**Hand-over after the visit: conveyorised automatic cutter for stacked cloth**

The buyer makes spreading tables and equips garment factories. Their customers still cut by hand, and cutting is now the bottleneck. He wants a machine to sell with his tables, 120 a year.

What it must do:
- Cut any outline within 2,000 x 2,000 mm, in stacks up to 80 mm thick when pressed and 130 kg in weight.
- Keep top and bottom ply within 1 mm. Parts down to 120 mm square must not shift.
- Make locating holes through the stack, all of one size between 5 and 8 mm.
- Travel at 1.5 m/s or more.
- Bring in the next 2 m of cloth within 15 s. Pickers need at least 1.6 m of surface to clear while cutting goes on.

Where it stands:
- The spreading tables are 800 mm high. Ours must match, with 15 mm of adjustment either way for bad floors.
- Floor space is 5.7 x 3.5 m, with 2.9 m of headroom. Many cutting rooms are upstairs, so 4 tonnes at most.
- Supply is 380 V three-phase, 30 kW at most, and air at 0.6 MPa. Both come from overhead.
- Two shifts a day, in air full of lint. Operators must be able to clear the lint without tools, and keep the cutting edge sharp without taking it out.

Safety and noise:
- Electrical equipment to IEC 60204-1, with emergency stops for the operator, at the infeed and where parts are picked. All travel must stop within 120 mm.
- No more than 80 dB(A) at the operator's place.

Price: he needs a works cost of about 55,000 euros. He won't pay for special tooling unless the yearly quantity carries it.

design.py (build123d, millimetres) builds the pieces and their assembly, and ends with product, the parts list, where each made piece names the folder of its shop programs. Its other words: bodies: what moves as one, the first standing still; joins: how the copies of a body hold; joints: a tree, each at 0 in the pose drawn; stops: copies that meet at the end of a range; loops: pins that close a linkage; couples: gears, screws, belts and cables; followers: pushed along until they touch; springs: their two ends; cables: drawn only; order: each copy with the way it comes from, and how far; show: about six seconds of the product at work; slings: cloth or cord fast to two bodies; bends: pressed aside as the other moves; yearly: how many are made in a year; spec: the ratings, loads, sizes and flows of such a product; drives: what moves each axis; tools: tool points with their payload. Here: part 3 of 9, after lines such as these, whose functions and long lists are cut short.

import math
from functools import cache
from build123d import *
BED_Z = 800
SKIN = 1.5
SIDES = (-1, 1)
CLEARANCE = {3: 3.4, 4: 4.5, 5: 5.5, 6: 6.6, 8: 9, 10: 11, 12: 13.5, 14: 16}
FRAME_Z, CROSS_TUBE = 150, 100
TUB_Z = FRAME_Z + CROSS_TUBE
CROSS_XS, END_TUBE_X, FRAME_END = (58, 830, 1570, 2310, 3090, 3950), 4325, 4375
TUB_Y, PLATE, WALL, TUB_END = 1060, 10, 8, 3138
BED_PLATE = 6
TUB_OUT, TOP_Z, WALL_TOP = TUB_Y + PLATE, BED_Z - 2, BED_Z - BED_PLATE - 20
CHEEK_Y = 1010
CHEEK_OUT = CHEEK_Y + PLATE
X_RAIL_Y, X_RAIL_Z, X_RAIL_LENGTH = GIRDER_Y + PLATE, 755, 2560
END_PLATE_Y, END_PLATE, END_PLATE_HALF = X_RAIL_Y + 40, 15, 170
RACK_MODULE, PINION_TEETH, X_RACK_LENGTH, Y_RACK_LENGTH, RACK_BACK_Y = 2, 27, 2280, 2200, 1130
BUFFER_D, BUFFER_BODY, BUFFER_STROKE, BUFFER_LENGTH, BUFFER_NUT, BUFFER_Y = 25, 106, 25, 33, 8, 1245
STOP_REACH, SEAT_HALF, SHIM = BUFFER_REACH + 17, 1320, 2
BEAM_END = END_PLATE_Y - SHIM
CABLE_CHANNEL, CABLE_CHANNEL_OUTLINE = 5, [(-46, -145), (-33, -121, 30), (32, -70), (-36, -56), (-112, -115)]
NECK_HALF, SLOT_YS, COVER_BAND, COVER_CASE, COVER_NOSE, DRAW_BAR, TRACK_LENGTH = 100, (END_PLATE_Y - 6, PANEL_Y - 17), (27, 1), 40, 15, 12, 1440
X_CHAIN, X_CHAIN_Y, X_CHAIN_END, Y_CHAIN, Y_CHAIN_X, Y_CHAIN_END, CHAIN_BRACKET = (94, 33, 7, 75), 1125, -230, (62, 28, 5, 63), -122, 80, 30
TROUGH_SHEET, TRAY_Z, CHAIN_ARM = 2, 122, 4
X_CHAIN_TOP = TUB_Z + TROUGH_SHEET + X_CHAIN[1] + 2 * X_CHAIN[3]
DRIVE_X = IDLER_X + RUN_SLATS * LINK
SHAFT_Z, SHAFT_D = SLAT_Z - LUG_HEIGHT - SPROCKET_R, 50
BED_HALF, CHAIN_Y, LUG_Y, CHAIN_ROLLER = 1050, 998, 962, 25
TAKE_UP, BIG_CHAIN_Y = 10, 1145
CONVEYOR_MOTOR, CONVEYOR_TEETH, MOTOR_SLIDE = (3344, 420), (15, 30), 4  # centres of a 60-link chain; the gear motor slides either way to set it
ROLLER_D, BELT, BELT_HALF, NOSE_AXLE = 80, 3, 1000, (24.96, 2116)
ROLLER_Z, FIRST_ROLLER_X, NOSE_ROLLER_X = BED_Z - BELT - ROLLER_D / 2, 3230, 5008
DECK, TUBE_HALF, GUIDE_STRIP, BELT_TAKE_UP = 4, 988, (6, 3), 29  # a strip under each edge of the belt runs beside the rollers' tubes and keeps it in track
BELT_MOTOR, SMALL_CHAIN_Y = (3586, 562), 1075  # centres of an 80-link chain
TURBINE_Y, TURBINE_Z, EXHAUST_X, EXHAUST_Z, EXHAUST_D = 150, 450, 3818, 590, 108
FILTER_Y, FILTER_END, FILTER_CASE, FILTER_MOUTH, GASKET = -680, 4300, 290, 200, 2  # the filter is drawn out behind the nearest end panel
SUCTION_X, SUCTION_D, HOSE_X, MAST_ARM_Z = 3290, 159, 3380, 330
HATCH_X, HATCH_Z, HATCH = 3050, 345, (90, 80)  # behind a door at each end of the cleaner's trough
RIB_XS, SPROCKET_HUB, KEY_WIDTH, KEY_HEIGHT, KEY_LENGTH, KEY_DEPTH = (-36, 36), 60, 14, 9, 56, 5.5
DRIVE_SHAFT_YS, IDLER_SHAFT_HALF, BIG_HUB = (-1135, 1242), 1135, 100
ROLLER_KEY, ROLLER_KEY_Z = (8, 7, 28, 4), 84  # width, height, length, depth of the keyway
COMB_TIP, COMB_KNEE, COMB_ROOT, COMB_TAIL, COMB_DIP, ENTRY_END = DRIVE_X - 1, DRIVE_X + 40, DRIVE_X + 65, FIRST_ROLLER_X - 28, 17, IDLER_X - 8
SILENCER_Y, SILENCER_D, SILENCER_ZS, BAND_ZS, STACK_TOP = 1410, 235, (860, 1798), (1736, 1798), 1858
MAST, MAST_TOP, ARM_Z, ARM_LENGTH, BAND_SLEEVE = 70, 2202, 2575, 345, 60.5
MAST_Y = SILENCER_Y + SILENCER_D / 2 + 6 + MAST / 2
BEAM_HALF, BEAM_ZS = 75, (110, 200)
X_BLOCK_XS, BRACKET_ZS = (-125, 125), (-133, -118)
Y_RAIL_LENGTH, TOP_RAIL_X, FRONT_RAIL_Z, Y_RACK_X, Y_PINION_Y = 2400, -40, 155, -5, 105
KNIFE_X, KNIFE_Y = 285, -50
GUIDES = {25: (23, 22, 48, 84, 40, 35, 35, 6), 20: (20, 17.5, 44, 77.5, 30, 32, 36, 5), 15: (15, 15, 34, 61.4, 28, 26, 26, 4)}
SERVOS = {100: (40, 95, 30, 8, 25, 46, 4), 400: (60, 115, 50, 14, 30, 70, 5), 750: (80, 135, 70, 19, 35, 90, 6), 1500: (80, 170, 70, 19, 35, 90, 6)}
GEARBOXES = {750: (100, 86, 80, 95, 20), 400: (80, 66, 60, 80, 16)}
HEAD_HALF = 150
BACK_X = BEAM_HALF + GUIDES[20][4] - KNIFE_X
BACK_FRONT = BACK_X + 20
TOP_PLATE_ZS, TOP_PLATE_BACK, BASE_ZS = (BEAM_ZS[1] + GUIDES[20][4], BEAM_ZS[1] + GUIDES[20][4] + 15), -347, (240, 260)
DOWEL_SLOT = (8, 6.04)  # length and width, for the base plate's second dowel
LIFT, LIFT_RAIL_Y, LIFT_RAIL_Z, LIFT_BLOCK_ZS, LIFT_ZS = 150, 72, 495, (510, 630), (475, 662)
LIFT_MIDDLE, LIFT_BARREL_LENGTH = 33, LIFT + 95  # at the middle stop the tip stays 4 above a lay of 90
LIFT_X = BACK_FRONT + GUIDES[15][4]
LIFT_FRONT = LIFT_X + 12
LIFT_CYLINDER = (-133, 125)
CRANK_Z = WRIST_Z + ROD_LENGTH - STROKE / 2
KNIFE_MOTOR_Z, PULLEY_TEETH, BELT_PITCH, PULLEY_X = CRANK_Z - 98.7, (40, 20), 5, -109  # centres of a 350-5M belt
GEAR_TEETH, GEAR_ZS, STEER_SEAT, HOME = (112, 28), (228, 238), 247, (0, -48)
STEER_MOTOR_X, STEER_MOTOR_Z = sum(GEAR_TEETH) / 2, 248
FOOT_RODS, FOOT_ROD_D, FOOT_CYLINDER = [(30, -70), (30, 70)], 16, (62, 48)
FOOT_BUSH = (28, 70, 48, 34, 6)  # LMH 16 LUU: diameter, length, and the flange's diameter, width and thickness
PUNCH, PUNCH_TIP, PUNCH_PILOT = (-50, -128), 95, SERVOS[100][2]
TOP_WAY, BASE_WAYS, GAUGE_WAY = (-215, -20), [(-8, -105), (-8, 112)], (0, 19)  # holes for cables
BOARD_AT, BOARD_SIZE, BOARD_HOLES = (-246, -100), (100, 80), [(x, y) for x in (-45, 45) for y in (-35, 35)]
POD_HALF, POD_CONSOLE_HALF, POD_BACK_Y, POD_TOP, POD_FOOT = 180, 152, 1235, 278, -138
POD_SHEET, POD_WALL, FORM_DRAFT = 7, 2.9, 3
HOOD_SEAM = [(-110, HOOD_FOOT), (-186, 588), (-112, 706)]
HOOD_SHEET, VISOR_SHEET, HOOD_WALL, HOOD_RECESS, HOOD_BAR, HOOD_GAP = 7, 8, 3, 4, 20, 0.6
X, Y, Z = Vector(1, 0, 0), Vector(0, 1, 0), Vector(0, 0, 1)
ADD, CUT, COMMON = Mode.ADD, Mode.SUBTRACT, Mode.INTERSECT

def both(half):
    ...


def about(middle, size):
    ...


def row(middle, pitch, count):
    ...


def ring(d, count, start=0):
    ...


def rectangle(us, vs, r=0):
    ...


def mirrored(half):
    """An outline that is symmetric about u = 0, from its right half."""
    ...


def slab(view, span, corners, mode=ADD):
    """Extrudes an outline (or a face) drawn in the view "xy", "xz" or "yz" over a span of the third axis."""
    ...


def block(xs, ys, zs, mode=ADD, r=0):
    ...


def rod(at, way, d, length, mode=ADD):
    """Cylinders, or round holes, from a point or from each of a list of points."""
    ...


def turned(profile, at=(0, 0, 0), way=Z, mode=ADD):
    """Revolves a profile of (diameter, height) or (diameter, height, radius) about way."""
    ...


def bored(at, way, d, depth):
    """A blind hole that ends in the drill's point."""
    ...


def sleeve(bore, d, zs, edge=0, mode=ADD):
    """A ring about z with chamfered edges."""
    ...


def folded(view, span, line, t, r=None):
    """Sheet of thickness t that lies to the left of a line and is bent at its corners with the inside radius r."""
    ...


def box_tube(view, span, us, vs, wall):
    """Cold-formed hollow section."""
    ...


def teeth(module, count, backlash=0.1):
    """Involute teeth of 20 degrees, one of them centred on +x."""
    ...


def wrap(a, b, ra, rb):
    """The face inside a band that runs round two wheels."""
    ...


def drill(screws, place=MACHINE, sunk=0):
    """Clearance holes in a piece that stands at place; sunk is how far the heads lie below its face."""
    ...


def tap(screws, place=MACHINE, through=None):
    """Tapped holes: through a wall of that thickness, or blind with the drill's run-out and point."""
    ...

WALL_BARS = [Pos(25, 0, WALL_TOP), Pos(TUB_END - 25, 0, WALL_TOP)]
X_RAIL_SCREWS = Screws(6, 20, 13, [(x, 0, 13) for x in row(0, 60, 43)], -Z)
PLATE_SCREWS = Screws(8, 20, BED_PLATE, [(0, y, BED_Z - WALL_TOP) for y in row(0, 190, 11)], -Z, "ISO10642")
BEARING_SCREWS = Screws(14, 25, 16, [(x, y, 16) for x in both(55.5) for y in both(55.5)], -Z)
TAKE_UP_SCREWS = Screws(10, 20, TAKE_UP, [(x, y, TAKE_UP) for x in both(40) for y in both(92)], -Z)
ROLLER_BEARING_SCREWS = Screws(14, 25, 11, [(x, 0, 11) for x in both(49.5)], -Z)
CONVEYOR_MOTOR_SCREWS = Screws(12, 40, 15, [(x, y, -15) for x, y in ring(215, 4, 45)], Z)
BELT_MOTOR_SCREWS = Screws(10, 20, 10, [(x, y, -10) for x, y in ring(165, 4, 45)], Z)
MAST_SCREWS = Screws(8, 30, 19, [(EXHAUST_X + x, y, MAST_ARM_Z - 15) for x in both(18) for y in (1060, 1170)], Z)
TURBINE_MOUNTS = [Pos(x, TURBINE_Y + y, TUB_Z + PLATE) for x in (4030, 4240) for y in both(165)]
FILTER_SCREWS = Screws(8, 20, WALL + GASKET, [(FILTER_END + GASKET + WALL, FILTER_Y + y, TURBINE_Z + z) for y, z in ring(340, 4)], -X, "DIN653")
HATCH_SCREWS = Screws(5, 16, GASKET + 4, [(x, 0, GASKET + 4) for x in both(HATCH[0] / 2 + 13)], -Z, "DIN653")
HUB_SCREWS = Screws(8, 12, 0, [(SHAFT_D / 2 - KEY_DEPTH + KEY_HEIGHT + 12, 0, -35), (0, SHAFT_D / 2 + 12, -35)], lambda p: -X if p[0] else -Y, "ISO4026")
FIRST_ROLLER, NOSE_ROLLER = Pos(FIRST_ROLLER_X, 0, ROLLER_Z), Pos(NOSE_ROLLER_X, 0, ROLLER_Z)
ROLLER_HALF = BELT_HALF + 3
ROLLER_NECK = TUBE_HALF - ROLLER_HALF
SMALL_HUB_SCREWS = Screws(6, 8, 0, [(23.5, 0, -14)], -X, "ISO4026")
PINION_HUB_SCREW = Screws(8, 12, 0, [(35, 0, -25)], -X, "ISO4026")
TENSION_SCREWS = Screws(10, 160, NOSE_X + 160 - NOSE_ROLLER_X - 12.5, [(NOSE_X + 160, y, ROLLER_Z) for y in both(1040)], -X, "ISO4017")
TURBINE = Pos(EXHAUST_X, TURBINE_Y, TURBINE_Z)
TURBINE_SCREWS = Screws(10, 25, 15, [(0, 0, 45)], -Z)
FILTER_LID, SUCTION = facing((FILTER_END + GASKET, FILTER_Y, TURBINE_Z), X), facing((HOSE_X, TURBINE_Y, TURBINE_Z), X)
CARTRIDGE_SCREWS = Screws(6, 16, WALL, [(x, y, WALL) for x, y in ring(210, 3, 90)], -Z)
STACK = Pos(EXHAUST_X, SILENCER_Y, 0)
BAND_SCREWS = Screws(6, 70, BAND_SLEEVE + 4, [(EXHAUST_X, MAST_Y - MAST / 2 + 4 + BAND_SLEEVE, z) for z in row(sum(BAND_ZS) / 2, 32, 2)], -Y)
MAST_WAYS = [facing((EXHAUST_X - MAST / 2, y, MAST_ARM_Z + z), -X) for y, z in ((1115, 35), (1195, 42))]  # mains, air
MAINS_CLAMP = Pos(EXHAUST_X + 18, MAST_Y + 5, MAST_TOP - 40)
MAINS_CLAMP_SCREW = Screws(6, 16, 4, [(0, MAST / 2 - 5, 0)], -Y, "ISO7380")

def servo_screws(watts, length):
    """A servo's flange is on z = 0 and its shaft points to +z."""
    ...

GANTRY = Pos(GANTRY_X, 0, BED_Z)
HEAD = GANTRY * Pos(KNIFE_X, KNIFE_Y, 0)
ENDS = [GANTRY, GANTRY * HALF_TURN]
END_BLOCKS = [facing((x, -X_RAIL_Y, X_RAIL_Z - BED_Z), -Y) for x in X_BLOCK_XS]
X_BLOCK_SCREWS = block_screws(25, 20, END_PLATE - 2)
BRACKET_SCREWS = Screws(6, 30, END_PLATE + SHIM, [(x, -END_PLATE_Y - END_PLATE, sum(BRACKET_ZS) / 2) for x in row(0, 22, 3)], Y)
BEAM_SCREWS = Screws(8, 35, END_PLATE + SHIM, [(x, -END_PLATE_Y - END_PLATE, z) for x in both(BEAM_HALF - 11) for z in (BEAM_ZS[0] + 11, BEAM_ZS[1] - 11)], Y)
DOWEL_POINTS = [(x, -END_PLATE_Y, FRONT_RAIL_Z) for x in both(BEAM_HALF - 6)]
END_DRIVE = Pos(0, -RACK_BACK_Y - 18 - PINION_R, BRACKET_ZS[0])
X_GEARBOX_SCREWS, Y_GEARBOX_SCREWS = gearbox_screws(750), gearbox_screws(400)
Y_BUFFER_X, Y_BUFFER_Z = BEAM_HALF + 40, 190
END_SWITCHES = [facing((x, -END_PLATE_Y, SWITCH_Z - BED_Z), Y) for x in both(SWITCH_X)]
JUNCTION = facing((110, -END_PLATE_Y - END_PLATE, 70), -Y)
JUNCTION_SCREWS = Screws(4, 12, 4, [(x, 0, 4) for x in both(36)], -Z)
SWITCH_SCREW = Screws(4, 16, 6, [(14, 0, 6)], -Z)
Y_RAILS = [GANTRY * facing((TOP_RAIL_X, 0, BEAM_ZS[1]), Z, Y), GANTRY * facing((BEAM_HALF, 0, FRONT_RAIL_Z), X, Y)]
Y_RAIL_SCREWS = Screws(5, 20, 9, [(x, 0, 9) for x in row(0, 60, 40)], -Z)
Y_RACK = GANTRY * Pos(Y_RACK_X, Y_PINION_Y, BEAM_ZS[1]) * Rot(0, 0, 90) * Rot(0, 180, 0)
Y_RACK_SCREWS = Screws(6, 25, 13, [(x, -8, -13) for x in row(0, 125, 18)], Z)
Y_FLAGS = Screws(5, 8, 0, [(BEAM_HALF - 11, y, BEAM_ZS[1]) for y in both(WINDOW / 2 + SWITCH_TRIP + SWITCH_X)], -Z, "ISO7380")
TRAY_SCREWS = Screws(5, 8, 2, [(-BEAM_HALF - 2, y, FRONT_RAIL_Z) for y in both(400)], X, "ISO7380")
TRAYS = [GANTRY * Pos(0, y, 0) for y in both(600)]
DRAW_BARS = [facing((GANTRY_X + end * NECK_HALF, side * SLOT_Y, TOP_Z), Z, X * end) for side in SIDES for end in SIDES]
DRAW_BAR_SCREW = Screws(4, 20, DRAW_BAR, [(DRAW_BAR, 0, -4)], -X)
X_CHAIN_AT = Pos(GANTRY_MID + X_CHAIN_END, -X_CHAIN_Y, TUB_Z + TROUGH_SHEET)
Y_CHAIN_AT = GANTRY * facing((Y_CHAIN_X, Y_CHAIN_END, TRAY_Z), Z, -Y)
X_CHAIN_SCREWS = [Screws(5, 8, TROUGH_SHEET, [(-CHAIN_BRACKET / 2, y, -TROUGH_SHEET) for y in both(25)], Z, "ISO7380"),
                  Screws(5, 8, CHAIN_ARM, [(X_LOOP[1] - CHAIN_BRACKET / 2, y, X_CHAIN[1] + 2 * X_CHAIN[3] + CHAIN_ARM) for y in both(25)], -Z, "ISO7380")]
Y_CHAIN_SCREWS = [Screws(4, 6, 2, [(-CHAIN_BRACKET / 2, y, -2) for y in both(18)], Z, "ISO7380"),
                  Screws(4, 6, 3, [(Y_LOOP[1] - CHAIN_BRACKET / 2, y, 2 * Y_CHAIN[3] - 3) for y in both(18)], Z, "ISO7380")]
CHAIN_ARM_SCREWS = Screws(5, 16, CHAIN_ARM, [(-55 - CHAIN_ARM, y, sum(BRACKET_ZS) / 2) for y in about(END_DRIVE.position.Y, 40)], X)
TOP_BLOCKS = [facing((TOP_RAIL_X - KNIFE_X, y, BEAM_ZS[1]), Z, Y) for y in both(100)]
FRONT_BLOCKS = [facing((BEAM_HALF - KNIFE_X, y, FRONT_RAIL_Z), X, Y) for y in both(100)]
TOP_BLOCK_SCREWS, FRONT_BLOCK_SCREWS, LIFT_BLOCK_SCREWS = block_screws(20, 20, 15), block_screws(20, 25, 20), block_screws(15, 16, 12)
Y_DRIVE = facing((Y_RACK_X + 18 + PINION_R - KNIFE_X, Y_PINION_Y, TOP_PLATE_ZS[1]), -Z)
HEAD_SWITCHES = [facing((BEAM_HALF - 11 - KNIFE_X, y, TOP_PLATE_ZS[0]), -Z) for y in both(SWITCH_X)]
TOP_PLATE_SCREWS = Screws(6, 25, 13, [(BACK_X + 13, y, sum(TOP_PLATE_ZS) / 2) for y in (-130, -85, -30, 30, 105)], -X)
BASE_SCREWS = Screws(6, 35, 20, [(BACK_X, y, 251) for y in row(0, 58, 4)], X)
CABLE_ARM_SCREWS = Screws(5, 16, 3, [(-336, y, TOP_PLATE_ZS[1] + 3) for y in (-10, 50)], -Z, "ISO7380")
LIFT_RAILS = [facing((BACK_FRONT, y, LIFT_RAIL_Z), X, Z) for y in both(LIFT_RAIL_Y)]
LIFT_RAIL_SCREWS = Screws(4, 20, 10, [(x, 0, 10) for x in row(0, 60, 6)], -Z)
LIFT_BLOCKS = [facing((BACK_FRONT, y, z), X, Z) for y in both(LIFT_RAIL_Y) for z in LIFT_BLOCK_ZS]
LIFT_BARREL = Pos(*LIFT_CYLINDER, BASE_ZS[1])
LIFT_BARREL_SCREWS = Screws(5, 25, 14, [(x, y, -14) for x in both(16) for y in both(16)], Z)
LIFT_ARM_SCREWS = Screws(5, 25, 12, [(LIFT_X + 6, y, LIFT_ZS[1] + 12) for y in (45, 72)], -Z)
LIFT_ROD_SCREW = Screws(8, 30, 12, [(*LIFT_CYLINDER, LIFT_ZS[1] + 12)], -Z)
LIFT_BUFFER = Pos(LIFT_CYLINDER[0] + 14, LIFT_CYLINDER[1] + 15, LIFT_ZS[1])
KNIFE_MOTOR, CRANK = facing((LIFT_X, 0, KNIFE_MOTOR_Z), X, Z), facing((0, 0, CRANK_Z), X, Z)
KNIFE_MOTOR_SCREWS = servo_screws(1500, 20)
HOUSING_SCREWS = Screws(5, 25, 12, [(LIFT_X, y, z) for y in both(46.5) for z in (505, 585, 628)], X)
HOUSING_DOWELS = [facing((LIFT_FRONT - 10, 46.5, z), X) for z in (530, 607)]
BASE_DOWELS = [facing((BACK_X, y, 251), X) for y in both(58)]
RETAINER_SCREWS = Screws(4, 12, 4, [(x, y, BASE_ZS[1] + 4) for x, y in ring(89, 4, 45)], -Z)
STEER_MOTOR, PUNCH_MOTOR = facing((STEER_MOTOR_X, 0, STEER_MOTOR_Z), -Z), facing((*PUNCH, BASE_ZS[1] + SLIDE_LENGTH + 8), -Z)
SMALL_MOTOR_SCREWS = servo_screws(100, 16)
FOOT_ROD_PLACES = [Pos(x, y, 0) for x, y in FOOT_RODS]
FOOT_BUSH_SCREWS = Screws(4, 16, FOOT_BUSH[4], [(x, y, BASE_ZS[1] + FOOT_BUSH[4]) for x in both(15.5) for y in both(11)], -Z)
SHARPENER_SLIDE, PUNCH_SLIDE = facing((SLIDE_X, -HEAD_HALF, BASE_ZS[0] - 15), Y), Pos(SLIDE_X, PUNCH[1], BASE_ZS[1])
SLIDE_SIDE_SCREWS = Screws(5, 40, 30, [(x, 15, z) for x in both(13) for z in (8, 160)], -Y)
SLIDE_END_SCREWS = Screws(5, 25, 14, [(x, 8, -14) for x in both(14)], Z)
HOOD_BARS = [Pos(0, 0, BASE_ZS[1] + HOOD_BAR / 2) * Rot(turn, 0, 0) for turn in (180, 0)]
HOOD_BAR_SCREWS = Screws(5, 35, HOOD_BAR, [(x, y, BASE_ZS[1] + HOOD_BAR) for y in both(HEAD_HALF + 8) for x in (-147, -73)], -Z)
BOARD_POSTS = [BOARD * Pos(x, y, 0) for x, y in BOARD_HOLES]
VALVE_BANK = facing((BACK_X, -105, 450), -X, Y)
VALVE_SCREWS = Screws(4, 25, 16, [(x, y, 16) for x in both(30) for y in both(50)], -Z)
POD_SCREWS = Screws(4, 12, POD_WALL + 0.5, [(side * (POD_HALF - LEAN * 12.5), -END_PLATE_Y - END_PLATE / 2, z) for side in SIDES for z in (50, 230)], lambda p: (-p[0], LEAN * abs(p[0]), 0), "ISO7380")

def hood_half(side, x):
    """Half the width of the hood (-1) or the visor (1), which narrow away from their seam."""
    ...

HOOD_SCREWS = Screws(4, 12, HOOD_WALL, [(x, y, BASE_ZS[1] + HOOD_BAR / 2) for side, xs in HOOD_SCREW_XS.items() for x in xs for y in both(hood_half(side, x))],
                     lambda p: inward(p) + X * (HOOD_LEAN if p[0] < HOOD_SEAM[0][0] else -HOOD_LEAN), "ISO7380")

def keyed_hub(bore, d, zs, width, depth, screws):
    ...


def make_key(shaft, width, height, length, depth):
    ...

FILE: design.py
@cache
def make_take_up_plate():
    with BuildPart() as plate:
        block(both(95), both(112), (0, TAKE_UP), r=10)
        sleeve(0, 68.2, (0, TAKE_UP), mode=CUT)
        for at in TAKE_UP_SCREWS.places:
            block(about(at.position.X, 36), about(at.position.Y, 11), (0, TAKE_UP), CUT, 5.5)
        tap(BEARING_SCREWS, Pos(0, 0, -TAKE_UP), TAKE_UP)
    return plate.part


def chain_wheel(pitch, count, roller, width):
    """A sprocket for roller chain to ISO 606."""
    d = pitch / math.sin(math.pi / count)
    sleeve(0, d + 0.6 * roller, both(width / 2))
    rod([(x, y, -width / 2) for x, y in ring(d, count)], Z, roller + 0.2, width, CUT)


def roller_chain(a, b, pitch, counts, roller, width, y):
    """The two rows of link plates, as bands that are tied across on the straights."""
    ra, rb = (pitch / math.sin(math.pi / n) / 2 for n in counts)
    with BuildPart() as chain:
        for side in SIDES:
            slab("xz", (y + side * width / 2, y + side * (width / 2 + 0.2 * pitch)), wrap(a, b, ra + 0.4 * pitch, rb + 0.4 * pitch) - wrap(a, b, ra - 0.4 * pitch, rb - 0.4 * pitch))
        for run in wrap(a, b, ra, rb).edges().filter_by(GeomType.LINE):
            spots = [run.position_at(k * pitch, position_mode=PositionMode.LENGTH) for k in range(3, int(run.length / pitch) - 1)]
            rod([(p.X, y - width / 2, p.Y) for p in spots], Y, roller, width)
    return chain.part


def make_big_sprocket():
    with BuildPart() as sprocket:
        chain_wheel(25.4, CONVEYOR_TEETH[1], 15.88, 16)
        keyed_hub(SHAFT_D, 84, (8 - BIG_HUB, 8), KEY_WIDTH, 3.8, HUB_SCREWS)
    return sprocket.part


def make_conveyor_pinion():
    with BuildPart() as sprocket:
        chain_wheel(25.4, CONVEYOR_TEETH[0], 15.88, 16)
        keyed_hub(40, 80, (-38, 8), 12, 3.3, PINION_HUB_SCREW)
    return sprocket.part


def make_drive_chain():
    return roller_chain(CONVEYOR_MOTOR, (DRIVE_X, SHAFT_Z), 25.4, CONVEYOR_TEETH, 15.88, 16.2, BIG_CHAIN_Y)


def gearmotor(screws, flange, pilot, nose, body, length, shaft):
    with BuildPart() as case:
        turned([(0, -length), (0.7 * body, -length), (0.9 * body, 30 - length), (0.9 * body, -0.45 * length), (body, -0.45 * length), (body, -80), (0.85 * pilot, -60), (0.85 * pilot, -screws.grip),
                (flange, -screws.grip), (flange, 0), (pilot, 0), (pilot, 4), (0.55 * pilot, 4), (0.5 * pilot, nose), (0, nose)])
        block((0.4 * body, 0.45 * body + 45), both(45), (-0.75 * length, -0.55 * length), r=6)  # terminal box
        sleeve(0, shaft + 0.1, (-60, nose), mode=CUT)
        drill(screws)
    return case.part


def keyed_shaft(d, zs, width, proud, key_zs):
    with BuildPart() as shaft:
        sleeve(0, d, zs, 0.5)
        block((0, d / 2 + proud), both(width / 2), key_zs)
    return shaft.part


def make_conveyor_gearmotor():
    return gearmotor(CONVEYOR_MOTOR_SCREWS, 250, 180, 105, 210, 480, 40)


def make_conveyor_motor_shaft():
    return keyed_shaft(40, (-60, 175), 12, 3, (120, 175))


@cache
def make_edge_seal():
    """It runs from wall bar to wall bar, and steps down under the entry plate and the comb."""
    start, end, under = 50, TUB_END - 50, BED_Z - BED_PLATE
    with BuildPart() as seal:
        slab("xz", (0, TUB_Y - BED_HALF), [(start, TOP_Z - 30), (end, TOP_Z - 30), (end, under), (COMB_ROOT, under), (COMB_ROOT, TOP_Z), (ENTRY_END, TOP_Z), (ENTRY_END, under), (start, under)])
    return seal.part


def make_entry_plate():
    with BuildPart() as plate:
        block((0, ENTRY_END), both(TUB_Y - 0.3), (BED_Z - BED_PLATE, BED_Z), r=1)
        drill(PLATE_SCREWS.on(WALL_BARS[0]))
    return plate.part


def make_comb():
    """Its fingers dip 12 into the bristles, and their ramps lift the cut lay off. It closes the tub from side plate to side plate."""
    wide, narrow, past = TUB_Y - 0.3, CHEEK_Y - 2, COMB_TIP - 10
    fingers = [p for y in row(0, 40, 53) for p in ((COMB_ROOT, y - 10), (COMB_KNEE + 6, y - 3), (past, y - 3), (past, y + 3), (COMB_KNEE + 6, y + 3), (COMB_ROOT, y + 10))]
    side = [(COMB_TAIL, -narrow), (TUB_END - 0.3, -narrow), (TUB_END - 0.3, -wide), (COMB_ROOT, -wide)]
    with BuildPart() as comb:
        folded("xz", both(wide), [(COMB_TAIL, BED_Z), (COMB_KNEE, BED_Z), (COMB_TIP, BED_Z - (COMB_KNEE - COMB_TIP) * math.tan(math.radians(COMB_DIP)))], BED_PLATE)
        slab("xy", (0, BED_Z + 1), side + fingers + [(x, -y) for x, y in side[::-1]], COMMON)
        drill(PLATE_SCREWS.on(WALL_BARS[1]))
    return comb.part


# ---------------------------------------------------------------- Unloading belt
@cache
def make_roller_tube():
    with BuildPart() as tube:
        rod((0, -TUBE_HALF, 0), Y, ROLLER_D, 2 * TUBE_HALF)
        rod((0, -ROLLER_HALF, 0), Y, ROLLER_D - 10, 2 * ROLLER_HALF, CUT)
    return tube.part


@cache
def make_roller_journal():
    with BuildPart() as journal:
        turned([(0, -33), (68, -33), (69.6, -32), (69.6, ROLLER_NECK), (73, ROLLER_NECK), (73, 0), (29, 0), (29, 18), (24.98, 18), (24.98, 102), (23, 103), (0, 103)])
        add(Pos(0, 0, ROLLER_KEY_Z) * make_key(25, *ROLLER_KEY), mode=CUT)
    return journal.part


@cache
def make_roller_cap():
    with BuildPart() as cap:
        turned([(41, -33), (68, -33), (69.6, -31), (69.6, ROLLER_NECK), (73, ROLLER_NECK), (73, 0), (48, 0), (46.98, -0.5), (46.98, -12), (41, -12)])
    return cap.part


@cache
def make_nose_spacer():
    with BuildPart() as spacer:
        sleeve(25.2, 31, (0, CHEEK_Y - ROLLER_HALF), 0.5)
    return spacer.part


def make_nose_axle():
    with BuildPart() as axle:
        rod((0, -NOSE_AXLE[1] / 2, 0), Y, *NOSE_AXLE)
        tap(TENSION_SCREWS, NOSE_ROLLER, 25)
    return axle.part


@cache
def make_roller_bearing():
    with BuildPart() as housing:
        for side in SIDES:
            slab("xy", (0, ROLLER_BEARING_SCREWS.grip), wrap((0, 0), (side * 49.5, 0), 33, 15))
        sleeve(0, 68, (0, 27))
        sleeve(0, 34.1, (0, 27), mode=CUT)
        drill(ROLLER_BEARING_SCREWS)
    return housing.part


@cache
def make_belt_sprocket():
    with BuildPart() as sprocket:
        chain_wheel(12.7, 16, 8.51, 7.2)
        keyed_hub(25, 48, (-28, 3.6), ROLLER_KEY[0], 3.3, SMALL_HUB_SCREWS)
    return sprocket.part


def make_belt_chain():
    return roller_chain(BELT_MOTOR, (FIRST_ROLLER_X, ROLLER_Z), 12.7, (16, 16), 8.51, 7.4, SMALL_CHAIN_Y)


def make_belt_gearmotor():
    return gearmotor(BELT_MOTOR_SCREWS, 200, 130, 40, 150, 400, 25)


def make_belt_motor_shaft():
    return keyed_shaft(25, (-60, 96), ROLLER_KEY[0], 3, (62, 92))


def make_unloading_belt():
    """It is drawn round the rollers open, and closed by the pin of its lacing. 0.5 N a mm of tension drives a lay of 150 kg."""
    ends, r = ((FIRST_ROLLER_X, ROLLER_Z), (NOSE_ROLLER_X, ROLLER_Z)), ROLLER_D / 2
    with BuildPart() as belt:
        slab("xz", both(BELT_HALF), wrap(*ends, r + BELT, r + BELT) - wrap(*ends, r, r))
        for side in SIDES:
            slab("xz", (side * (TUBE_HALF + 1), side * (TUBE_HALF + 1 + GUIDE_STRIP[0])), wrap(*ends, r, r) - wrap(*ends, r - GUIDE_STRIP[1], r - GUIDE_STRIP[1]))
    return belt.part


# ---------------------------------------------------------------- Vacuum
def make_filter_lid():
    with BuildPart() as lid:
        sleeve(0, 370, (0, WALL))
        drill(FILTER_SCREWS, FILTER_LID)
        drill(CARTRIDGE_SCREWS)
    return lid.part


def make_lid_gasket():
    with BuildPart() as gasket:
        sleeve(270, 370, (-GASKET, 0))
        drill(FILTER_SCREWS, FILTER_LID)
    return gasket.part


def hatch_plate(zs):
    block(both(HATCH[0] / 2 + 25), both(HATCH[1] / 2 + 14), zs, r=10)
    drill(HATCH_SCREWS)


@cache
def make_hatch():
    with BuildPart() as hatch:
        hatch_plate((GASKET, HATCH_SCREWS.grip))
    return hatch.part


@cache
def make_hatch_gasket():
    with BuildPart() as gasket:
        hatch_plate((0, GASKET))
        block(both(HATCH[0] / 2), both(HATCH[1] / 2), (0, GASKET), CUT, 15)
    return gasket.part


def suction_tube(at, way, length, keep):
    """A leg of the mitred elbow from the filter to the turbine, about its corner."""
    with BuildPart() as tube:
        rod(at, way, SUCTION_D, length)
        rod(at, way, SUCTION_D - 6, length, CUT)
        split(bisect_by=Plane((0, 0, 0), z_dir=X + Y), keep=keep)
    return tube.part


def make_suction_pipe():
    return suction_tube((0, 100, 0), -Y, 100 + TURBINE_Y - FILTER_Y - FILTER_CASE / 2, Keep.BOTTOM)


def make_filter_spigot():
    return suction_tube((-100, 0, 0), X, 150 + HOSE_X - SUCTION_X, Keep.TOP)


def make_filter_cartridge():
    """Its mouth seals in the tub's wall; the lint stays inside and comes out with it."""
    mouth = TUB_END - FILTER_END - GASKET
    with BuildPart() as cartridge:
        turned([(0, 0), (250, 0), (250, mouth), (FILTER_MOUTH - 1, mouth), (FILTER_MOUTH - 6, mouth - WALL), (180, mouth - WALL), (180, -20), (0, -20)])
        tap(CARTRIDGE_SCREWS)
    return cartridge.part


def make_suction_hose():
    with BuildPart() as hose:
        sleeve(159, 171, (15, 315))
    return hose.part


@cache
def make_hose_clip(d):
    with BuildPart() as clip:
        sleeve(d, d + 2, both(6))
        block((d / 2 + 0.5, d / 2 + 11), both(12), both(6), r=2)
    return clip.part


@cache
def make_turbine_mount():
    with BuildPart() as mount:
        turned([(0, -10), (10, -10), (10, 0), (50, 0), (50, 30), (0, 30)])
        tap(TURBINE_SCREWS)
    return mount.part


def make_turbine():
    floor = TUB_Z + PLATE + 30 - TURBINE_Z
    with BuildPart() as turbine:
        turned([(0, -165), (159, -165), (159, -85), (350, -75), (390, -55), (390, 58), (356, 75), (180, 75), (180, 130), (270, 140), (270, 450), (280, 450), (280, 500), (220, 525), (0, 525)], way=X)
        rod((0, 0, EXHAUST_Z - TURBINE_Z), Y, EXHAUST_D, 270)
        block((180, 455), both(190), (floor, floor + 15))
        block((200, 435), both(90), (floor, -90))
        block((240, 380), (-200, -120), both(65), r=8)  # terminal box
        turned([(0, -165), (150, -165), (150, -60), (360, -46), (360, 51), (40.1, 51), (40.1, 400), (0, 400)], way=X, mode=CUT)
        rod((0, 0, EXHAUST_Z - TURBINE_Z), Y, EXHAUST_D - 8, 270, CUT)
        drill(TURBINE_SCREWS.on(TURBINE_MOUNTS), TURBINE)
    return turbine.part


def make_impeller():
    """Its rim runs at 181 m/s; 175 m/s draws 20 kPa."""
    with BuildPart() as impeller:
        turned([(0, -30), (60, -20), (110, 30), (330, 36), (330, 42), (40, 42), (40, 400), (0, 400)], way=X)
        for k in range(8):
            with Locations(Rot(45 * k, 0, 0) * Pos(2, 105, 0)):
                Box(72, 110, 4)
    return impeller.part


def make_exhaust_hose():
    with BuildPart() as hose:
        sleeve(EXHAUST_D, EXHAUST_D + 10, (230, 340))
    return hose.part


def mitre(corner, keep):
    split(bisect_by=Plane(corner, z_dir=Y + Z), keep=keep)


def exhaust_tube(at, way, length, keep):
    with BuildPart() as tube:
        rod(at, way, EXHAUST_D, length)
        rod(at, way, EXHAUST_D - 4, length, CUT)
        mitre((0, 0, EXHAUST_Z), keep)
    return tube.part


def make_exhaust_pipe():
    return exhaust_tube((0, 100, EXHAUST_Z), -Y, 100 + SILENCER_Y - TURBINE_Y - 300, Keep.BOTTOM)


def make_exhaust_riser():
    return exhaust_tube((0, 0, SILENCER_ZS[0]), -Z, 400, Keep.TOP)


@cache
def make_silencer_disc():
    with BuildPart() as disc:
        sleeve(100, SILENCER_D - 3.2, (0, 3))
    return disc.part


def make_silencer_shell():
    with BuildPart() as shell:
        sleeve(SILENCER_D - 2 * SKIN, SILENCER_D, SILENCER_ZS)
    return shell.part


def make_silencer_core():
    with BuildPart() as core:
        sleeve(EXHAUST_D - 3, EXHAUST_D, (SILENCER_ZS[0] + 3, SILENCER_ZS[1] - 3))
    return core.part


def make_silencer_wool():
    with BuildPart() as wool:
        sleeve(EXHAUST_D + 0.2, SILENCER_D - 3.2, (SILENCER_ZS[0] + 3, SILENCER_ZS[1] - 3))
    return wool.part


def make_silencer_stack():
    with BuildPart() as stack:
        sleeve(127, 133, (SILENCER_ZS[1], STACK_TOP))
    return stack.part

def make_silencer_band():
    """The ring by which the mast holds the silencer."""
    with BuildPart() as band:
        sleeve(SILENCER_D, SILENCER_D + 12, BAND_ZS)
        tap(BAND_SCREWS, STACK, 6)
    return band.part


def make_mast():
    with BuildPart() as mast:
        box_tube("xy", (MAST_ARM_Z, MAST_TOP), about(EXHAUST_X, MAST), about(MAST_Y, MAST), 4)
        mitre((0, MAST_Y, MAST_ARM_Z + MAST / 2), Keep.TOP)
        drill(BAND_SCREWS)
        rod([at.position for at in BAND_SCREWS.places], Y, 12.5, 10, CUT)
        drill(MAINS_CLAMP_SCREW.on(MAINS_CLAMP))
    return mast.part


def make_mast_foot():
    with BuildPart() as foot:
        box_tube("xz", (CHEEK_OUT + 10, MAST_Y + MAST), about(EXHAUST_X, MAST), (MAST_ARM_Z, MAST_ARM_Z + MAST), 4)
        mitre((0, MAST_Y, MAST_ARM_Z + MAST / 2), Keep.BOTTOM)
        drill(MAST_SCREWS)
        for at, d in zip(MAST_WAYS, (48, 14)):
            rod(at.position, X, d, 4, CUT)
    return foot.part


def make_mast_pad():
    with BuildPart() as pad:
        block(about(EXHAUST_X, 55), (CHEEK_OUT + 10, 1185), (MAST_ARM_Z + 4, MAST_ARM_Z + 14))
        tap(MAST_SCREWS, through=10)
    return pad.part


def make_mains_clamp():
    with BuildPart() as cleat:
        block(both(12.9), (-14, MAST / 2 - 9), both(12), r=3)
        sleeve(0, 22.2, both(12), mode=CUT)
        tap(MAINS_CLAMP_SCREW, through=18)
    return cleat.part


def make_mast_pole():
    with BuildPart() as pole:
        box_tube("xy", (MAST_TOP - 80, ARM_Z - 20), both(10), both(10), 2)
    return pole.part


def make_mast_arm():
    with BuildPart() as arm:
        box_tube("yz", (-10, ARM_LENGTH - 10), both(10), (-20, 0), 2)
    return arm.part


def make_mast_brace():
    with BuildPart() as brace:
        slab("xz", both(6), [(0, -345), (178, 0), (158, 0), (0, -306)])
    return brace.part

# ---------------------------------------------------------------- Guides and servo drives
def guide_rail(size, length, screws):
    width, height = GUIDES[size][:2]
    with BuildPart() as rail:
        slab("yz", both(length / 2), mirrored([(width / 2, 0), (width / 2, 0.3 * height), (0.36 * width, 0.5 * height), (width / 2, 0.72 * height), (width / 2, height)]))
        drill(screws, sunk=height)
    return rail.part


def guide_block(size, screws):
    rail_width, rail_height, width, length, height = GUIDES[size][:5]
    half = rail_width / 2 + 0.05
    with BuildPart() as carriage:
        block(both(0.35 * length), both(width / 2), (5, height))
        block(both(length / 2), both(width / 2 - 1), (5, height - 1))  # end caps with wipers
        slab("yz", both(length / 2), mirrored([(half, 0), (half, 0.3 * rail_height), (0.36 * rail_width + 0.05, 0.5 * rail_height), (half, 0.72 * rail_height), (half, rail_height + 0.05)]), CUT)
        tap(screws, through=screws.length - screws.grip + 1)
    return carriage.part


def block_threads(screws):
    return screws.threads(through=screws.length - screws.grip + 1)


@cache
def make_rack(length, screws):
    step, flank = math.pi * RACK_MODULE, math.tan(math.radians(20))
    root, tip = 18 - 1.25 * RACK_MODULE, 18 + RACK_MODULE
    gap = [(side * (step / 4 + 0.05 + (h - 18) * flank), -h) for side, h in ((-1, tip), (-1, root), (1, root), (1, tip))]
    count, half = int(length / 2 / step) - 1, length / 2
    with BuildPart() as rack:
        slab("xy", (-20, 0), [(half, 0), (-half, 0), (-half, -tip)] + [(k * step + x, y) for k in range(-count, count + 1) for x, y in gap] + [(half, -tip)])
        drill(screws, sunk=8)
    return rack.part


@cache
def make_pinion(watts, screw):
    with BuildPart() as pinion:
        slab("xy", (21, 39), teeth(RACK_MODULE, PINION_TEETH, 0.15))
        keyed_hub(GEARBOXES[watts][4], 42, (5, 21), 6, 2.8, screw)
    return pinion.part


@cache
def make_servo(watts):
    flange, length, pilot, shaft = SERVOS[watts][:4]
    half, corner = flange / 2, 0.22 * flange
    with BuildPart() as case:
        block(both(half), both(half), (-8, 0), r=0.06 * flange)
        slab("xy", (-length, -8), mirrored([(half - corner, -half), (half - corner, corner - half), (half, corner - half), (half, half - corner), (half - corner, half - corner), (half - corner, half)]))
        sleeve(0, pilot, (0, 2.5))
        block(both(0.2 * flange), (half, half + 10), (8 - length, 0.45 * flange + 8 - length))  # sockets for power and encoder
        turned([(0, 12 - length), (0.55 * flange + 0.1, 12 - length), (0.55 * flange + 0.1, -14), (shaft + 0.1, -14), (shaft + 0.1, 3), (0, 3)], mode=CUT)
        drill(servo_screws(watts, 12))
    return case.part


@cache
def make_servo_rotor(watts):
    flange, length, _, shaft, reach = SERVOS[watts][:5]
    with BuildPart() as rotor:
        turned([(0, 12.05 - length), (0.55 * flange, 12.05 - length), (0.55 * flange, -14.05), (shaft, -14.05), (shaft, reach - 0.5), (shaft - 1, reach), (0, reach)])
        block((shaft / 2 - 1, shaft), both(shaft), (5, reach), CUT)  # flat
    return rotor.part


@cache
def make_gearbox(watts, screws, motor_screws):
    (flange, _, body, length, shaft), pilot = GEARBOXES[watts], SERVOS[watts][2]
    with BuildPart() as case:
        block(both(flange / 2), both(flange / 2), (-10, 0), r=6)
        sleeve(0, 60, (0, 3))
        sleeve(0, body, (-length, 0))
        block(both(body / 2), both(body / 2), (-length, 22 - length), r=4)
        turned([(0, -length), (pilot + 0.1, -length), (pilot + 0.1, 3 - length), (36.1, 3 - length), (36.1, -8), (shaft + 0.1, -8), (shaft + 0.1, 3), (0, 3)], mode=CUT)
        drill(screws)
        tap(motor_screws.on(Pos(0, 0, -length)))
    return case.part


@cache
def make_gearbox_output(watts):
    shaft = GEARBOXES[watts][4]
    with BuildPart() as output:
        turned([(0, -30), (36, -30), (36, -8.05), (shaft, -8.05), (shaft, 38.5), (shaft - 1, 39), (0, 39)])
        block((0, shaft / 2 + 2.5), both(3), (7, 37))  # key
    return output.part


@cache
def make_gearbox_input(watts):
    """The sun gear with its hub for the flat of the servo's shaft; it stands at the servo's flange."""
    with BuildPart() as hub:
        sleeve(0, 36, (5, GEARBOXES[watts][3] - 30.5))
        sleeve(0, SERVOS[watts][3], (5, SERVOS[watts][4]), mode=CUT)
        block((SERVOS[watts][3] / 2 - 1, 12), both(8), (5, SERVOS[watts][4]))
    return hub.part


@cache
def make_buffer():
    """It takes 136 J: the gantry brings 85 J to each of two at full speed, the head 60 J."""
    with BuildPart() as buffer:
        turned([(0, -BUFFER_BODY), (BUFFER_D, -BUFFER_BODY), (BUFFER_D, 0), (8, 0), (8, BUFFER_STROKE), (20, BUFFER_STROKE), (20, BUFFER_LENGTH), (0, BUFFER_LENGTH)])
    return buffer.part


@cache
def make_proximity_switch():
    with BuildPart() as switch:
        block(both(9), both(8), (0, 26), r=2)
        block((0, 20), both(8), (0, 6), r=2)
        drill(SWITCH_SCREW)
    return switch.part


# ---------------------------------------------------------------- Gantry
@cache
def make_x_rail():
    return guide_rail(25, X_RAIL_LENGTH, X_RAIL_SCREWS)


@cache
def make_x_block():
    return guide_block(25, X_BLOCK_SCREWS)


@cache
def make_end_plate():
    """It rises through the slot in the top cover and closes the pod."""
    ys = (-END_PLATE_Y - END_PLATE, -END_PLATE_Y)
    with BuildPart() as plate:
        slab("xz", ys, mirrored([(55, BRACKET_ZS[0] - 4, 8), (90, -92, 10), (END_PLATE_HALF, -92, 8), (END_PLATE_HALF, -14, 8), (NECK_HALF, -14, 3), (NECK_HALF, 8, 3),
                                 (POD_HALF - POD_WALL - 1.1, 8, 8), (POD_HALF - POD_WALL - 1.1, POD_TOP - 7, 12)]))
        for side in SIDES:
            rod((side * Y_BUFFER_X, ys[1], Y_BUFFER_Z), -Y, BUFFER_D, END_PLATE, CUT)  # M25 x 1.5
            slab("xz", ys, rectangle(about(side * 116, 74), about(140, 36), 8), CUT)  # cable way
        slab("xz", ys, rectangle(both(42), (-75, 55), 8), CUT)  # the cables pass the top cover in this window
        slab("xz", (ys[0], ys[0] + CABLE_CHANNEL), CABLE_CHANNEL_OUTLINE, CUT)
        rod(DOWEL_POINTS, -Y, 6, END_PLATE, CUT)
        drill(X_BLOCK_SCREWS.on(END_BLOCKS), sunk=END_PLATE - X_BLOCK_SCREWS.grip)
        for screws in (BRACKET_SCREWS, BEAM_SCREWS):
            drill(screws)
        for screws in (SWITCH_SCREW.on(END_SWITCHES), JUNCTION_SCREWS.on(JUNCTION)):
            tap(screws, through=END_PLATE)
        tap(POD_SCREWS)
        tap(DRAW_BAR_SCREW.on(DRAW_BARS[:2]), GANTRY)
    return plate.part


@cache
def make_drive_bracket():
    with BuildPart() as bracket:
        slab("xy", BRACKET_ZS, mirrored([(55, -BEAM_END), (55, END_DRIVE.position.Y + 52, 8)]))
        rod(END_DRIVE.position, Z, 60.2, END_PLATE, CUT)
        tap(X_GEARBOX_SCREWS.on(END_DRIVE), through=END_PLATE)
        tap(BRACKET_SCREWS)
        tap(CHAIN_ARM_SCREWS)
    return bracket.part


@cache
def make_bracket_shim():
    """Its thickness is chosen to set the pinion's mesh."""
    with BuildPart() as shim:
        slab("xz", (-END_PLATE_Y, -BEAM_END), rectangle(both(55), BRACKET_ZS, 1))
        drill(BRACKET_SCREWS)
    return shim.part


@cache
def make_beam_shim():
    """Its thickness is chosen to suit the gauge of the rails."""
    with BuildPart() as shim:
        slab("xz", (-END_PLATE_Y, -BEAM_END), rectangle(both(BEAM_HALF), BEAM_ZS, 2))
        rod(DOWEL_POINTS, Y, CLEARANCE[6], SHIM, CUT)
        drill(BEAM_SCREWS)
    return shim.part


@cache
def make_junction_box():
    with BuildPart() as box:
        block(both(42), both(15), (0, 4), r=4)
        block(both(30), both(15), (0, 20), r=2)
        drill(JUNCTION_SCREWS)
    return box.part


def make_beam():
    """Extrusion with two chambers, four corner bosses and ribs under the rails and the rack."""
    low = BEAM_ZS[0]
    flank = [(53, 6, 2), (53, 22, 2), (69, 22, 2), (69, 33, 2), (63, 33, 2), (63, 57, 2), (69, 57, 2), (69, 68, 2), (53, 68, 2)]
    rear = [(0, 6, 2)] + [(-x, z, r) for x, z, r in flank] + [(-53, 78, 2), (-28, 78, 2), (-28, 84, 2), (-6, 84, 2), (-6, 68, 2), (0, 68, 2)]
    front = [(5, 6, 2)] + flank + [(53, 84, 2), (12, 84, 2), (12, 68, 2), (5, 68, 2)]
    with BuildPart() as beam:
        slab("xz", both(BEAM_END), rectangle(both(BEAM_HALF), BEAM_ZS, 2))
        for chamber in (rear, front):
            slab("xz", both(BEAM_END), [(x, low + z, r) for x, z, r in chamber], CUT)
        for side in SIDES:
            for x, _, z in DOWEL_POINTS:
                bored((x, -side * BEAM_END, z), Y * side, 6, 16)
        tap(BEAM_SCREWS.on(ENDS), GANTRY)
        tap(Y_RAIL_SCREWS.on(Y_RAILS), GANTRY, 12)
        tap(Y_RACK_SCREWS.on(Y_RACK), GANTRY)
        tap(Y_FLAGS)
        tap(TRAY_SCREWS.on(TRAYS), GANTRY, 12)
    return beam.part


@cache
def make_y_rail():
    return guide_rail(20, Y_RAIL_LENGTH, Y_RAIL_SCREWS)


@cache
def make_cable_tray():
    outer, floor = 2 * Y_CHAIN_X + BEAM_HALF + 6, TRAY_Z - 2
    with BuildPart() as tray:
        folded("xz", both(599.5), [(outer, floor + 36), (outer, floor), (-BEAM_HALF, floor), (-BEAM_HALF, 170)], 2)
        drill(TRAY_SCREWS)
        drill(Y_CHAIN_SCREWS[0].on(Y_CHAIN_AT), TRAYS[1])
    return tray.part


def chain_bracket(chain, screws):
    """The end link of an energy chain. The links between its two ends are drawn as two strands among the cables"""
    (width, height, side, _), wall = chain, 4
    with BuildPart() as bracket:
        block((-CHAIN_BRACKET, 0), both(width / 2), (0, height))
        block((-CHAIN_BRACKET, 0), both(width / 2 - side), (wall, height - wall), CUT)
        tap(screws, through=wall)
    return bracket.part


@cache
def make_x_chain_end():
    return chain_bracket(X_CHAIN, X_CHAIN_SCREWS[0])


@cache
def make_y_chain_end():
    return chain_bracket(Y_CHAIN, Y_CHAIN_SCREWS[0])


def make_chain_trough():
    near, far = about(-X_CHAIN_Y, X_CHAIN[0] + 9)
    with BuildPart() as trough:
        folded("yz", (20, CROSS_XS[2] + CROSS_TUBE / 2), [(near, TUB_Z + 22), (near, TUB_Z), (far, TUB_Z), (far, TUB_Z + 22)], TROUGH_SHEET)
        drill(X_CHAIN_SCREWS[0].on(X_CHAIN_AT))
    return trough.part


def make_chain_arm():
    """It hangs from the near drive bracket, outboard of the idler's bearing, and carries the chain's moving end."""
    foot, tip, (outer, inner) = X_CHAIN_TOP - BED_Z, X_CHAIN_END - CHAIN_BRACKET, about(END_DRIVE.position.Y, 60)
    with BuildPart() as arm:
        folded("xz", (outer, 40 - X_CHAIN_Y), [(tip, foot), (-55, foot), (-55, BRACKET_ZS[1])], CHAIN_ARM)
        slab("xy", (foot, BRACKET_ZS[1]), [(0, inner), (-75, inner), (X_CHAIN_END, 40 - X_CHAIN_Y), (X_CHAIN_END, 0), (0, 0)], CUT)
        drill(CHAIN_ARM_SCREWS)
        drill(X_CHAIN_SCREWS[1].on(X_CHAIN_AT), GANTRY)
    return arm.part


# ---------------------------------------------------------------- Carriage
def make_top_plate():
    with BuildPart() as plate:
        slab("xy", TOP_PLATE_ZS, [(BACK_X, -HEAD_HALF), (BACK_X, HEAD_HALF), (TOP_PLATE_BACK - 3, HEAD_HALF, 20), (TOP_PLATE_BACK - 3, -HEAD_HALF, 20)])
        rod(Y_DRIVE.position, -Z, 60.2, 15, CUT)
        rod((*TOP_WAY, TOP_PLATE_ZS[0]), Z, 16, 15, CUT)
        rod([at.position - Z * 10 for at in BOARD_POSTS], -Z, 3, 15, CUT)  # M3
        drill(TOP_BLOCK_SCREWS.on(TOP_BLOCKS))
        for screws in (Y_GEARBOX_SCREWS.on(Y_DRIVE), SWITCH_SCREW.on(HEAD_SWITCHES), CABLE_ARM_SCREWS):
            tap(screws, through=15)
        tap(TOP_PLATE_SCREWS)
    return plate.part


def make_back_plate():
    """One dowel places the base plate; the other lies in a slot that points at the first, and keeps the plate level."""
    xs, (fixed, free), (length, width) = (BACK_X, BACK_FRONT), [at.position for at in BASE_DOWELS], DOWEL_SLOT
    with BuildPart() as plate:
        slab("yz", xs, mirrored([(HEAD_HALF, FRONT_RAIL_Z - 28, 8), (HEAD_HALF, 590, 20), (95, LIFT_ZS[1] + 10, 15)]))
        slab("yz", xs, rectangle(both(50), (KNIFE_MOTOR_Z - LIFT - 48, KNIFE_MOTOR_Z + 58), 10), CUT)  # the knife motor's window
        drill(FRONT_BLOCK_SCREWS.on(FRONT_BLOCKS))
        drill(TOP_PLATE_SCREWS, sunk=7)
        drill(BASE_SCREWS)
        rod(fixed, X, 6, 20, CUT)
        slab("yz", xs, rectangle(about(free.Y, length), about(free.Z, width), width / 2), CUT)
        for screws in (LIFT_RAIL_SCREWS.on(LIFT_RAILS), VALVE_SCREWS.on(VALVE_BANK)):
            tap(screws, through=20)
    return plate.part


def make_base_plate():
    low, top = BASE_ZS
    with BuildPart() as plate:
        slab("xy", BASE_ZS, [(BACK_FRONT, -170), (-40, -170, 10), (62, -95, 30), (102, -35, 20), (102, 35, 20), (62, 95, 30), (-40, 170, 10), (BACK_FRONT, 170)])
        turned([(0, low), (73, low), (73, STEER_SEAT), (80, STEER_SEAT), (80, top - 0.5), (81, top), (0, top)], mode=CUT)  # seat of an RB 5013 bearing
        block(about(STEER_MOTOR_X, 41), both(20.5), (STEER_MOTOR_Z, top), CUT, 3.2)
        for at, d in [((STEER_MOTOR_X, 0), 30.2), (FOOT_CYLINDER, 20), (PUNCH, 22), (HOME, 8)] + [(at, FOOT_BUSH[0]) for at in FOOT_RODS] + [(at, 21) for at in BASE_WAYS]:
            rod((*at, low), Z, d, top - low, CUT)
        drill(LIFT_BARREL_SCREWS.on(LIFT_BARREL), sunk=6)
        drill(SLIDE_END_SCREWS.on(PUNCH_SLIDE), sunk=6)
        for screws in (RETAINER_SCREWS, SMALL_MOTOR_SCREWS.on(STEER_MOTOR), SLIDE_SIDE_SCREWS.on(SHARPENER_SLIDE), HOOD_BAR_SCREWS, FOOT_BUSH_SCREWS.on(FOOT_ROD_PLACES)):
            tap(screws, through=top - low)
        tap(BASE_SCREWS)
        for at in BASE_DOWELS:
            bored(at.position + X * 20, X, 6, 13)
    return plate.part


def make_cable_arm():
    back, step, end = Y_CHAIN_X - Y_CHAIN[0] / 2 - KNIFE_X, TOP_PLATE_BACK - 20, Y_CHAIN_END + CHAIN_BRACKET
    with BuildPart() as arm:
        slab("xy", (TOP_PLATE_ZS[1], TOP_PLATE_ZS[1] + 3), [(back, -22, 6), (-326, -22, 6), (-326, 62, 6), (step, 62, 6), (step, end, 6), (back, end, 6)])
        drill(CABLE_ARM_SCREWS)
        drill(Y_CHAIN_SCREWS[1].on(Y_CHAIN_AT), HEAD)
    return arm.part


@cache
def make_hood_bar():
    with BuildPart() as bar:
        seam = HOOD_SEAM[0][0]
        edge = [(x, hood_half(side, x) - HOOD_WALL) for side, x in ((1, -45), (1, seam - 8), (-1, seam - 11), (-1, -290))]
        slab("xy", both(HOOD_BAR / 2), [(-290, HEAD_HALF), (-45, HEAD_HALF)] + edge)
        drill(HOOD_BAR_SCREWS, HOOD_BARS[1])
        tap(HOOD_SCREWS, HOOD_BARS[1], 22)
    return bar.part


@cache
def make_board_post():
    with BuildPart() as post:
        slab("xy", (-10, 0), ring(6.3, 6))
        rod((0, 0, -10), -Z, 3, 6)
        rod((0, 0, 0), -Z, 3, 6, CUT)
    return post.part


def make_head_board():
    with BuildPart() as board:
        block(both(BOARD_SIZE[0] / 2), both(BOARD_SIZE[1] / 2), (0, 1.6))
        rod([(x, y, 0) for x, y in BOARD_HOLES], Z, 3.2, 1.6, CUT)
    return board.part


def make_valve_bank():
    with BuildPart() as bank:
        block(both(36), both(56), (0, 16), r=3)
        for y in row(0, 18, 5):
            block((-34, 36), about(y, 16), (16, 46))
        drill(VALVE_SCREWS)
    return bank.part


# ---------------------------------------------------------------- Lift and knife drive
def make_lift_cylinder():
    """The short stage at its top pushes the piston back to the middle stop."""
    with BuildPart() as barrel:
        block(both(22), both(22), (0, LIFT_BARREL_LENGTH), r=4)
        turned([(0, 20), (32, 20), (32, LIFT + 32), (12.1, LIFT + 32), (12.1, LIFT_BARREL_LENGTH), (0, LIFT_BARREL_LENGTH)], mode=CUT)
        tap(LIFT_BARREL_SCREWS)
    return barrel.part


def make_lift_piston():
    top = LIFT_ZS[1] - BASE_ZS[1]
    with BuildPart() as piston:
        turned([(0, LIFT + 20), (31.9, LIFT + 20), (31.9, LIFT + 32), (12, LIFT + 32), (12, top), (0, top)])
        tap(LIFT_ROD_SCREW, LIFT_BARREL)
    return piston.part


def make_lift_plate():
    with BuildPart() as plate:
        slab("yz", (LIFT_X, LIFT_FRONT), rectangle(both(94), LIFT_ZS, 6))
        rod(KNIFE_MOTOR.position, X, SERVOS[1500][2] + 0.2, 12, CUT)
        drill(LIFT_BLOCK_SCREWS.on(LIFT_BLOCKS))
        for places, width in ((HOUSING_SCREWS.places, 6), (HOUSING_DOWELS, 5)):  # the housing slides on its dowels to tension the belt
            for at in places:
                slab("yz", (LIFT_X, LIFT_FRONT), rectangle(about(at.position.Y, width), about(at.position.Z, width + 4), width / 2), CUT)
        slab("yz", (LIFT_X, LIFT_FRONT), rectangle(both(22), (CRANK_Z - 35, LIFT_ZS[1] + 20), 10), CUT)  # the belt comes off over the pulley's end
        tap(KNIFE_MOTOR_SCREWS.on(KNIFE_MOTOR), through=12)
        tap(LIFT_ARM_SCREWS)
    return plate.part


def make_lift_arm():
    x, y = LIFT_CYLINDER
    with BuildPart() as arm:
        slab("xy", (LIFT_ZS[1], LIFT_ZS[1] + 12), [(LIFT_X - 6, 35, 3), (LIFT_FRONT - 0.5, 35, 3), (LIFT_FRONT - 0.5, 60, 5), (x + 25, 100, 10), (x + 25, y + 26, 8), (x - 14, y + 26, 8), (x - 14, 100, 10)])
        rod(LIFT_BUFFER.position, Z, 10, 12, CUT)  # M10 x 1
        drill(LIFT_ARM_SCREWS)
        drill(LIFT_ROD_SCREW)
    return arm.part


def make_lift_buffer():
    with BuildPart() as buffer:
        turned([(0, -7), (8, -7), (8, 0), (10, 0), (10, 36), (0, 36)])
    return buffer.part


def pulley_r(count):
    """To the tips of a 5M pulley's teeth."""
    return count * BELT_PITCH / 2 / math.pi - 0.57


def timing_pulley(count, bore, screw, hub=0):
    r = pulley_r(count)
    with BuildPart() as pulley:
        sleeve(0, 2 * r, both(9))
        rod([(x, y, -8) for x, y in ring(2 * r - 1, count, 180 / count)], Z, 3, 16, CUT)
        for zs in ((-9.5, -8), (8, 9.5)):
            sleeve(0, 2 * r + 5, zs)
        sleeve(0, bore + 4.5, (0, hub or 9))
        sleeve(0, bore, both(30), mode=CUT)
        rod((0, 0, 0), X, screw.d, r + 1, CUT)
    return pulley.part


def make_knife_belt():
    ends, radii = ((0, KNIFE_MOTOR_Z), (0, CRANK_Z)), [pulley_r(count) for count in PULLEY_TEETH]
    with BuildPart() as belt:
        slab("yz", about(PULLEY_X, 15), wrap(*ends, *(r + 1.7 for r in radii)) - wrap(*ends, *radii))
    return belt.part
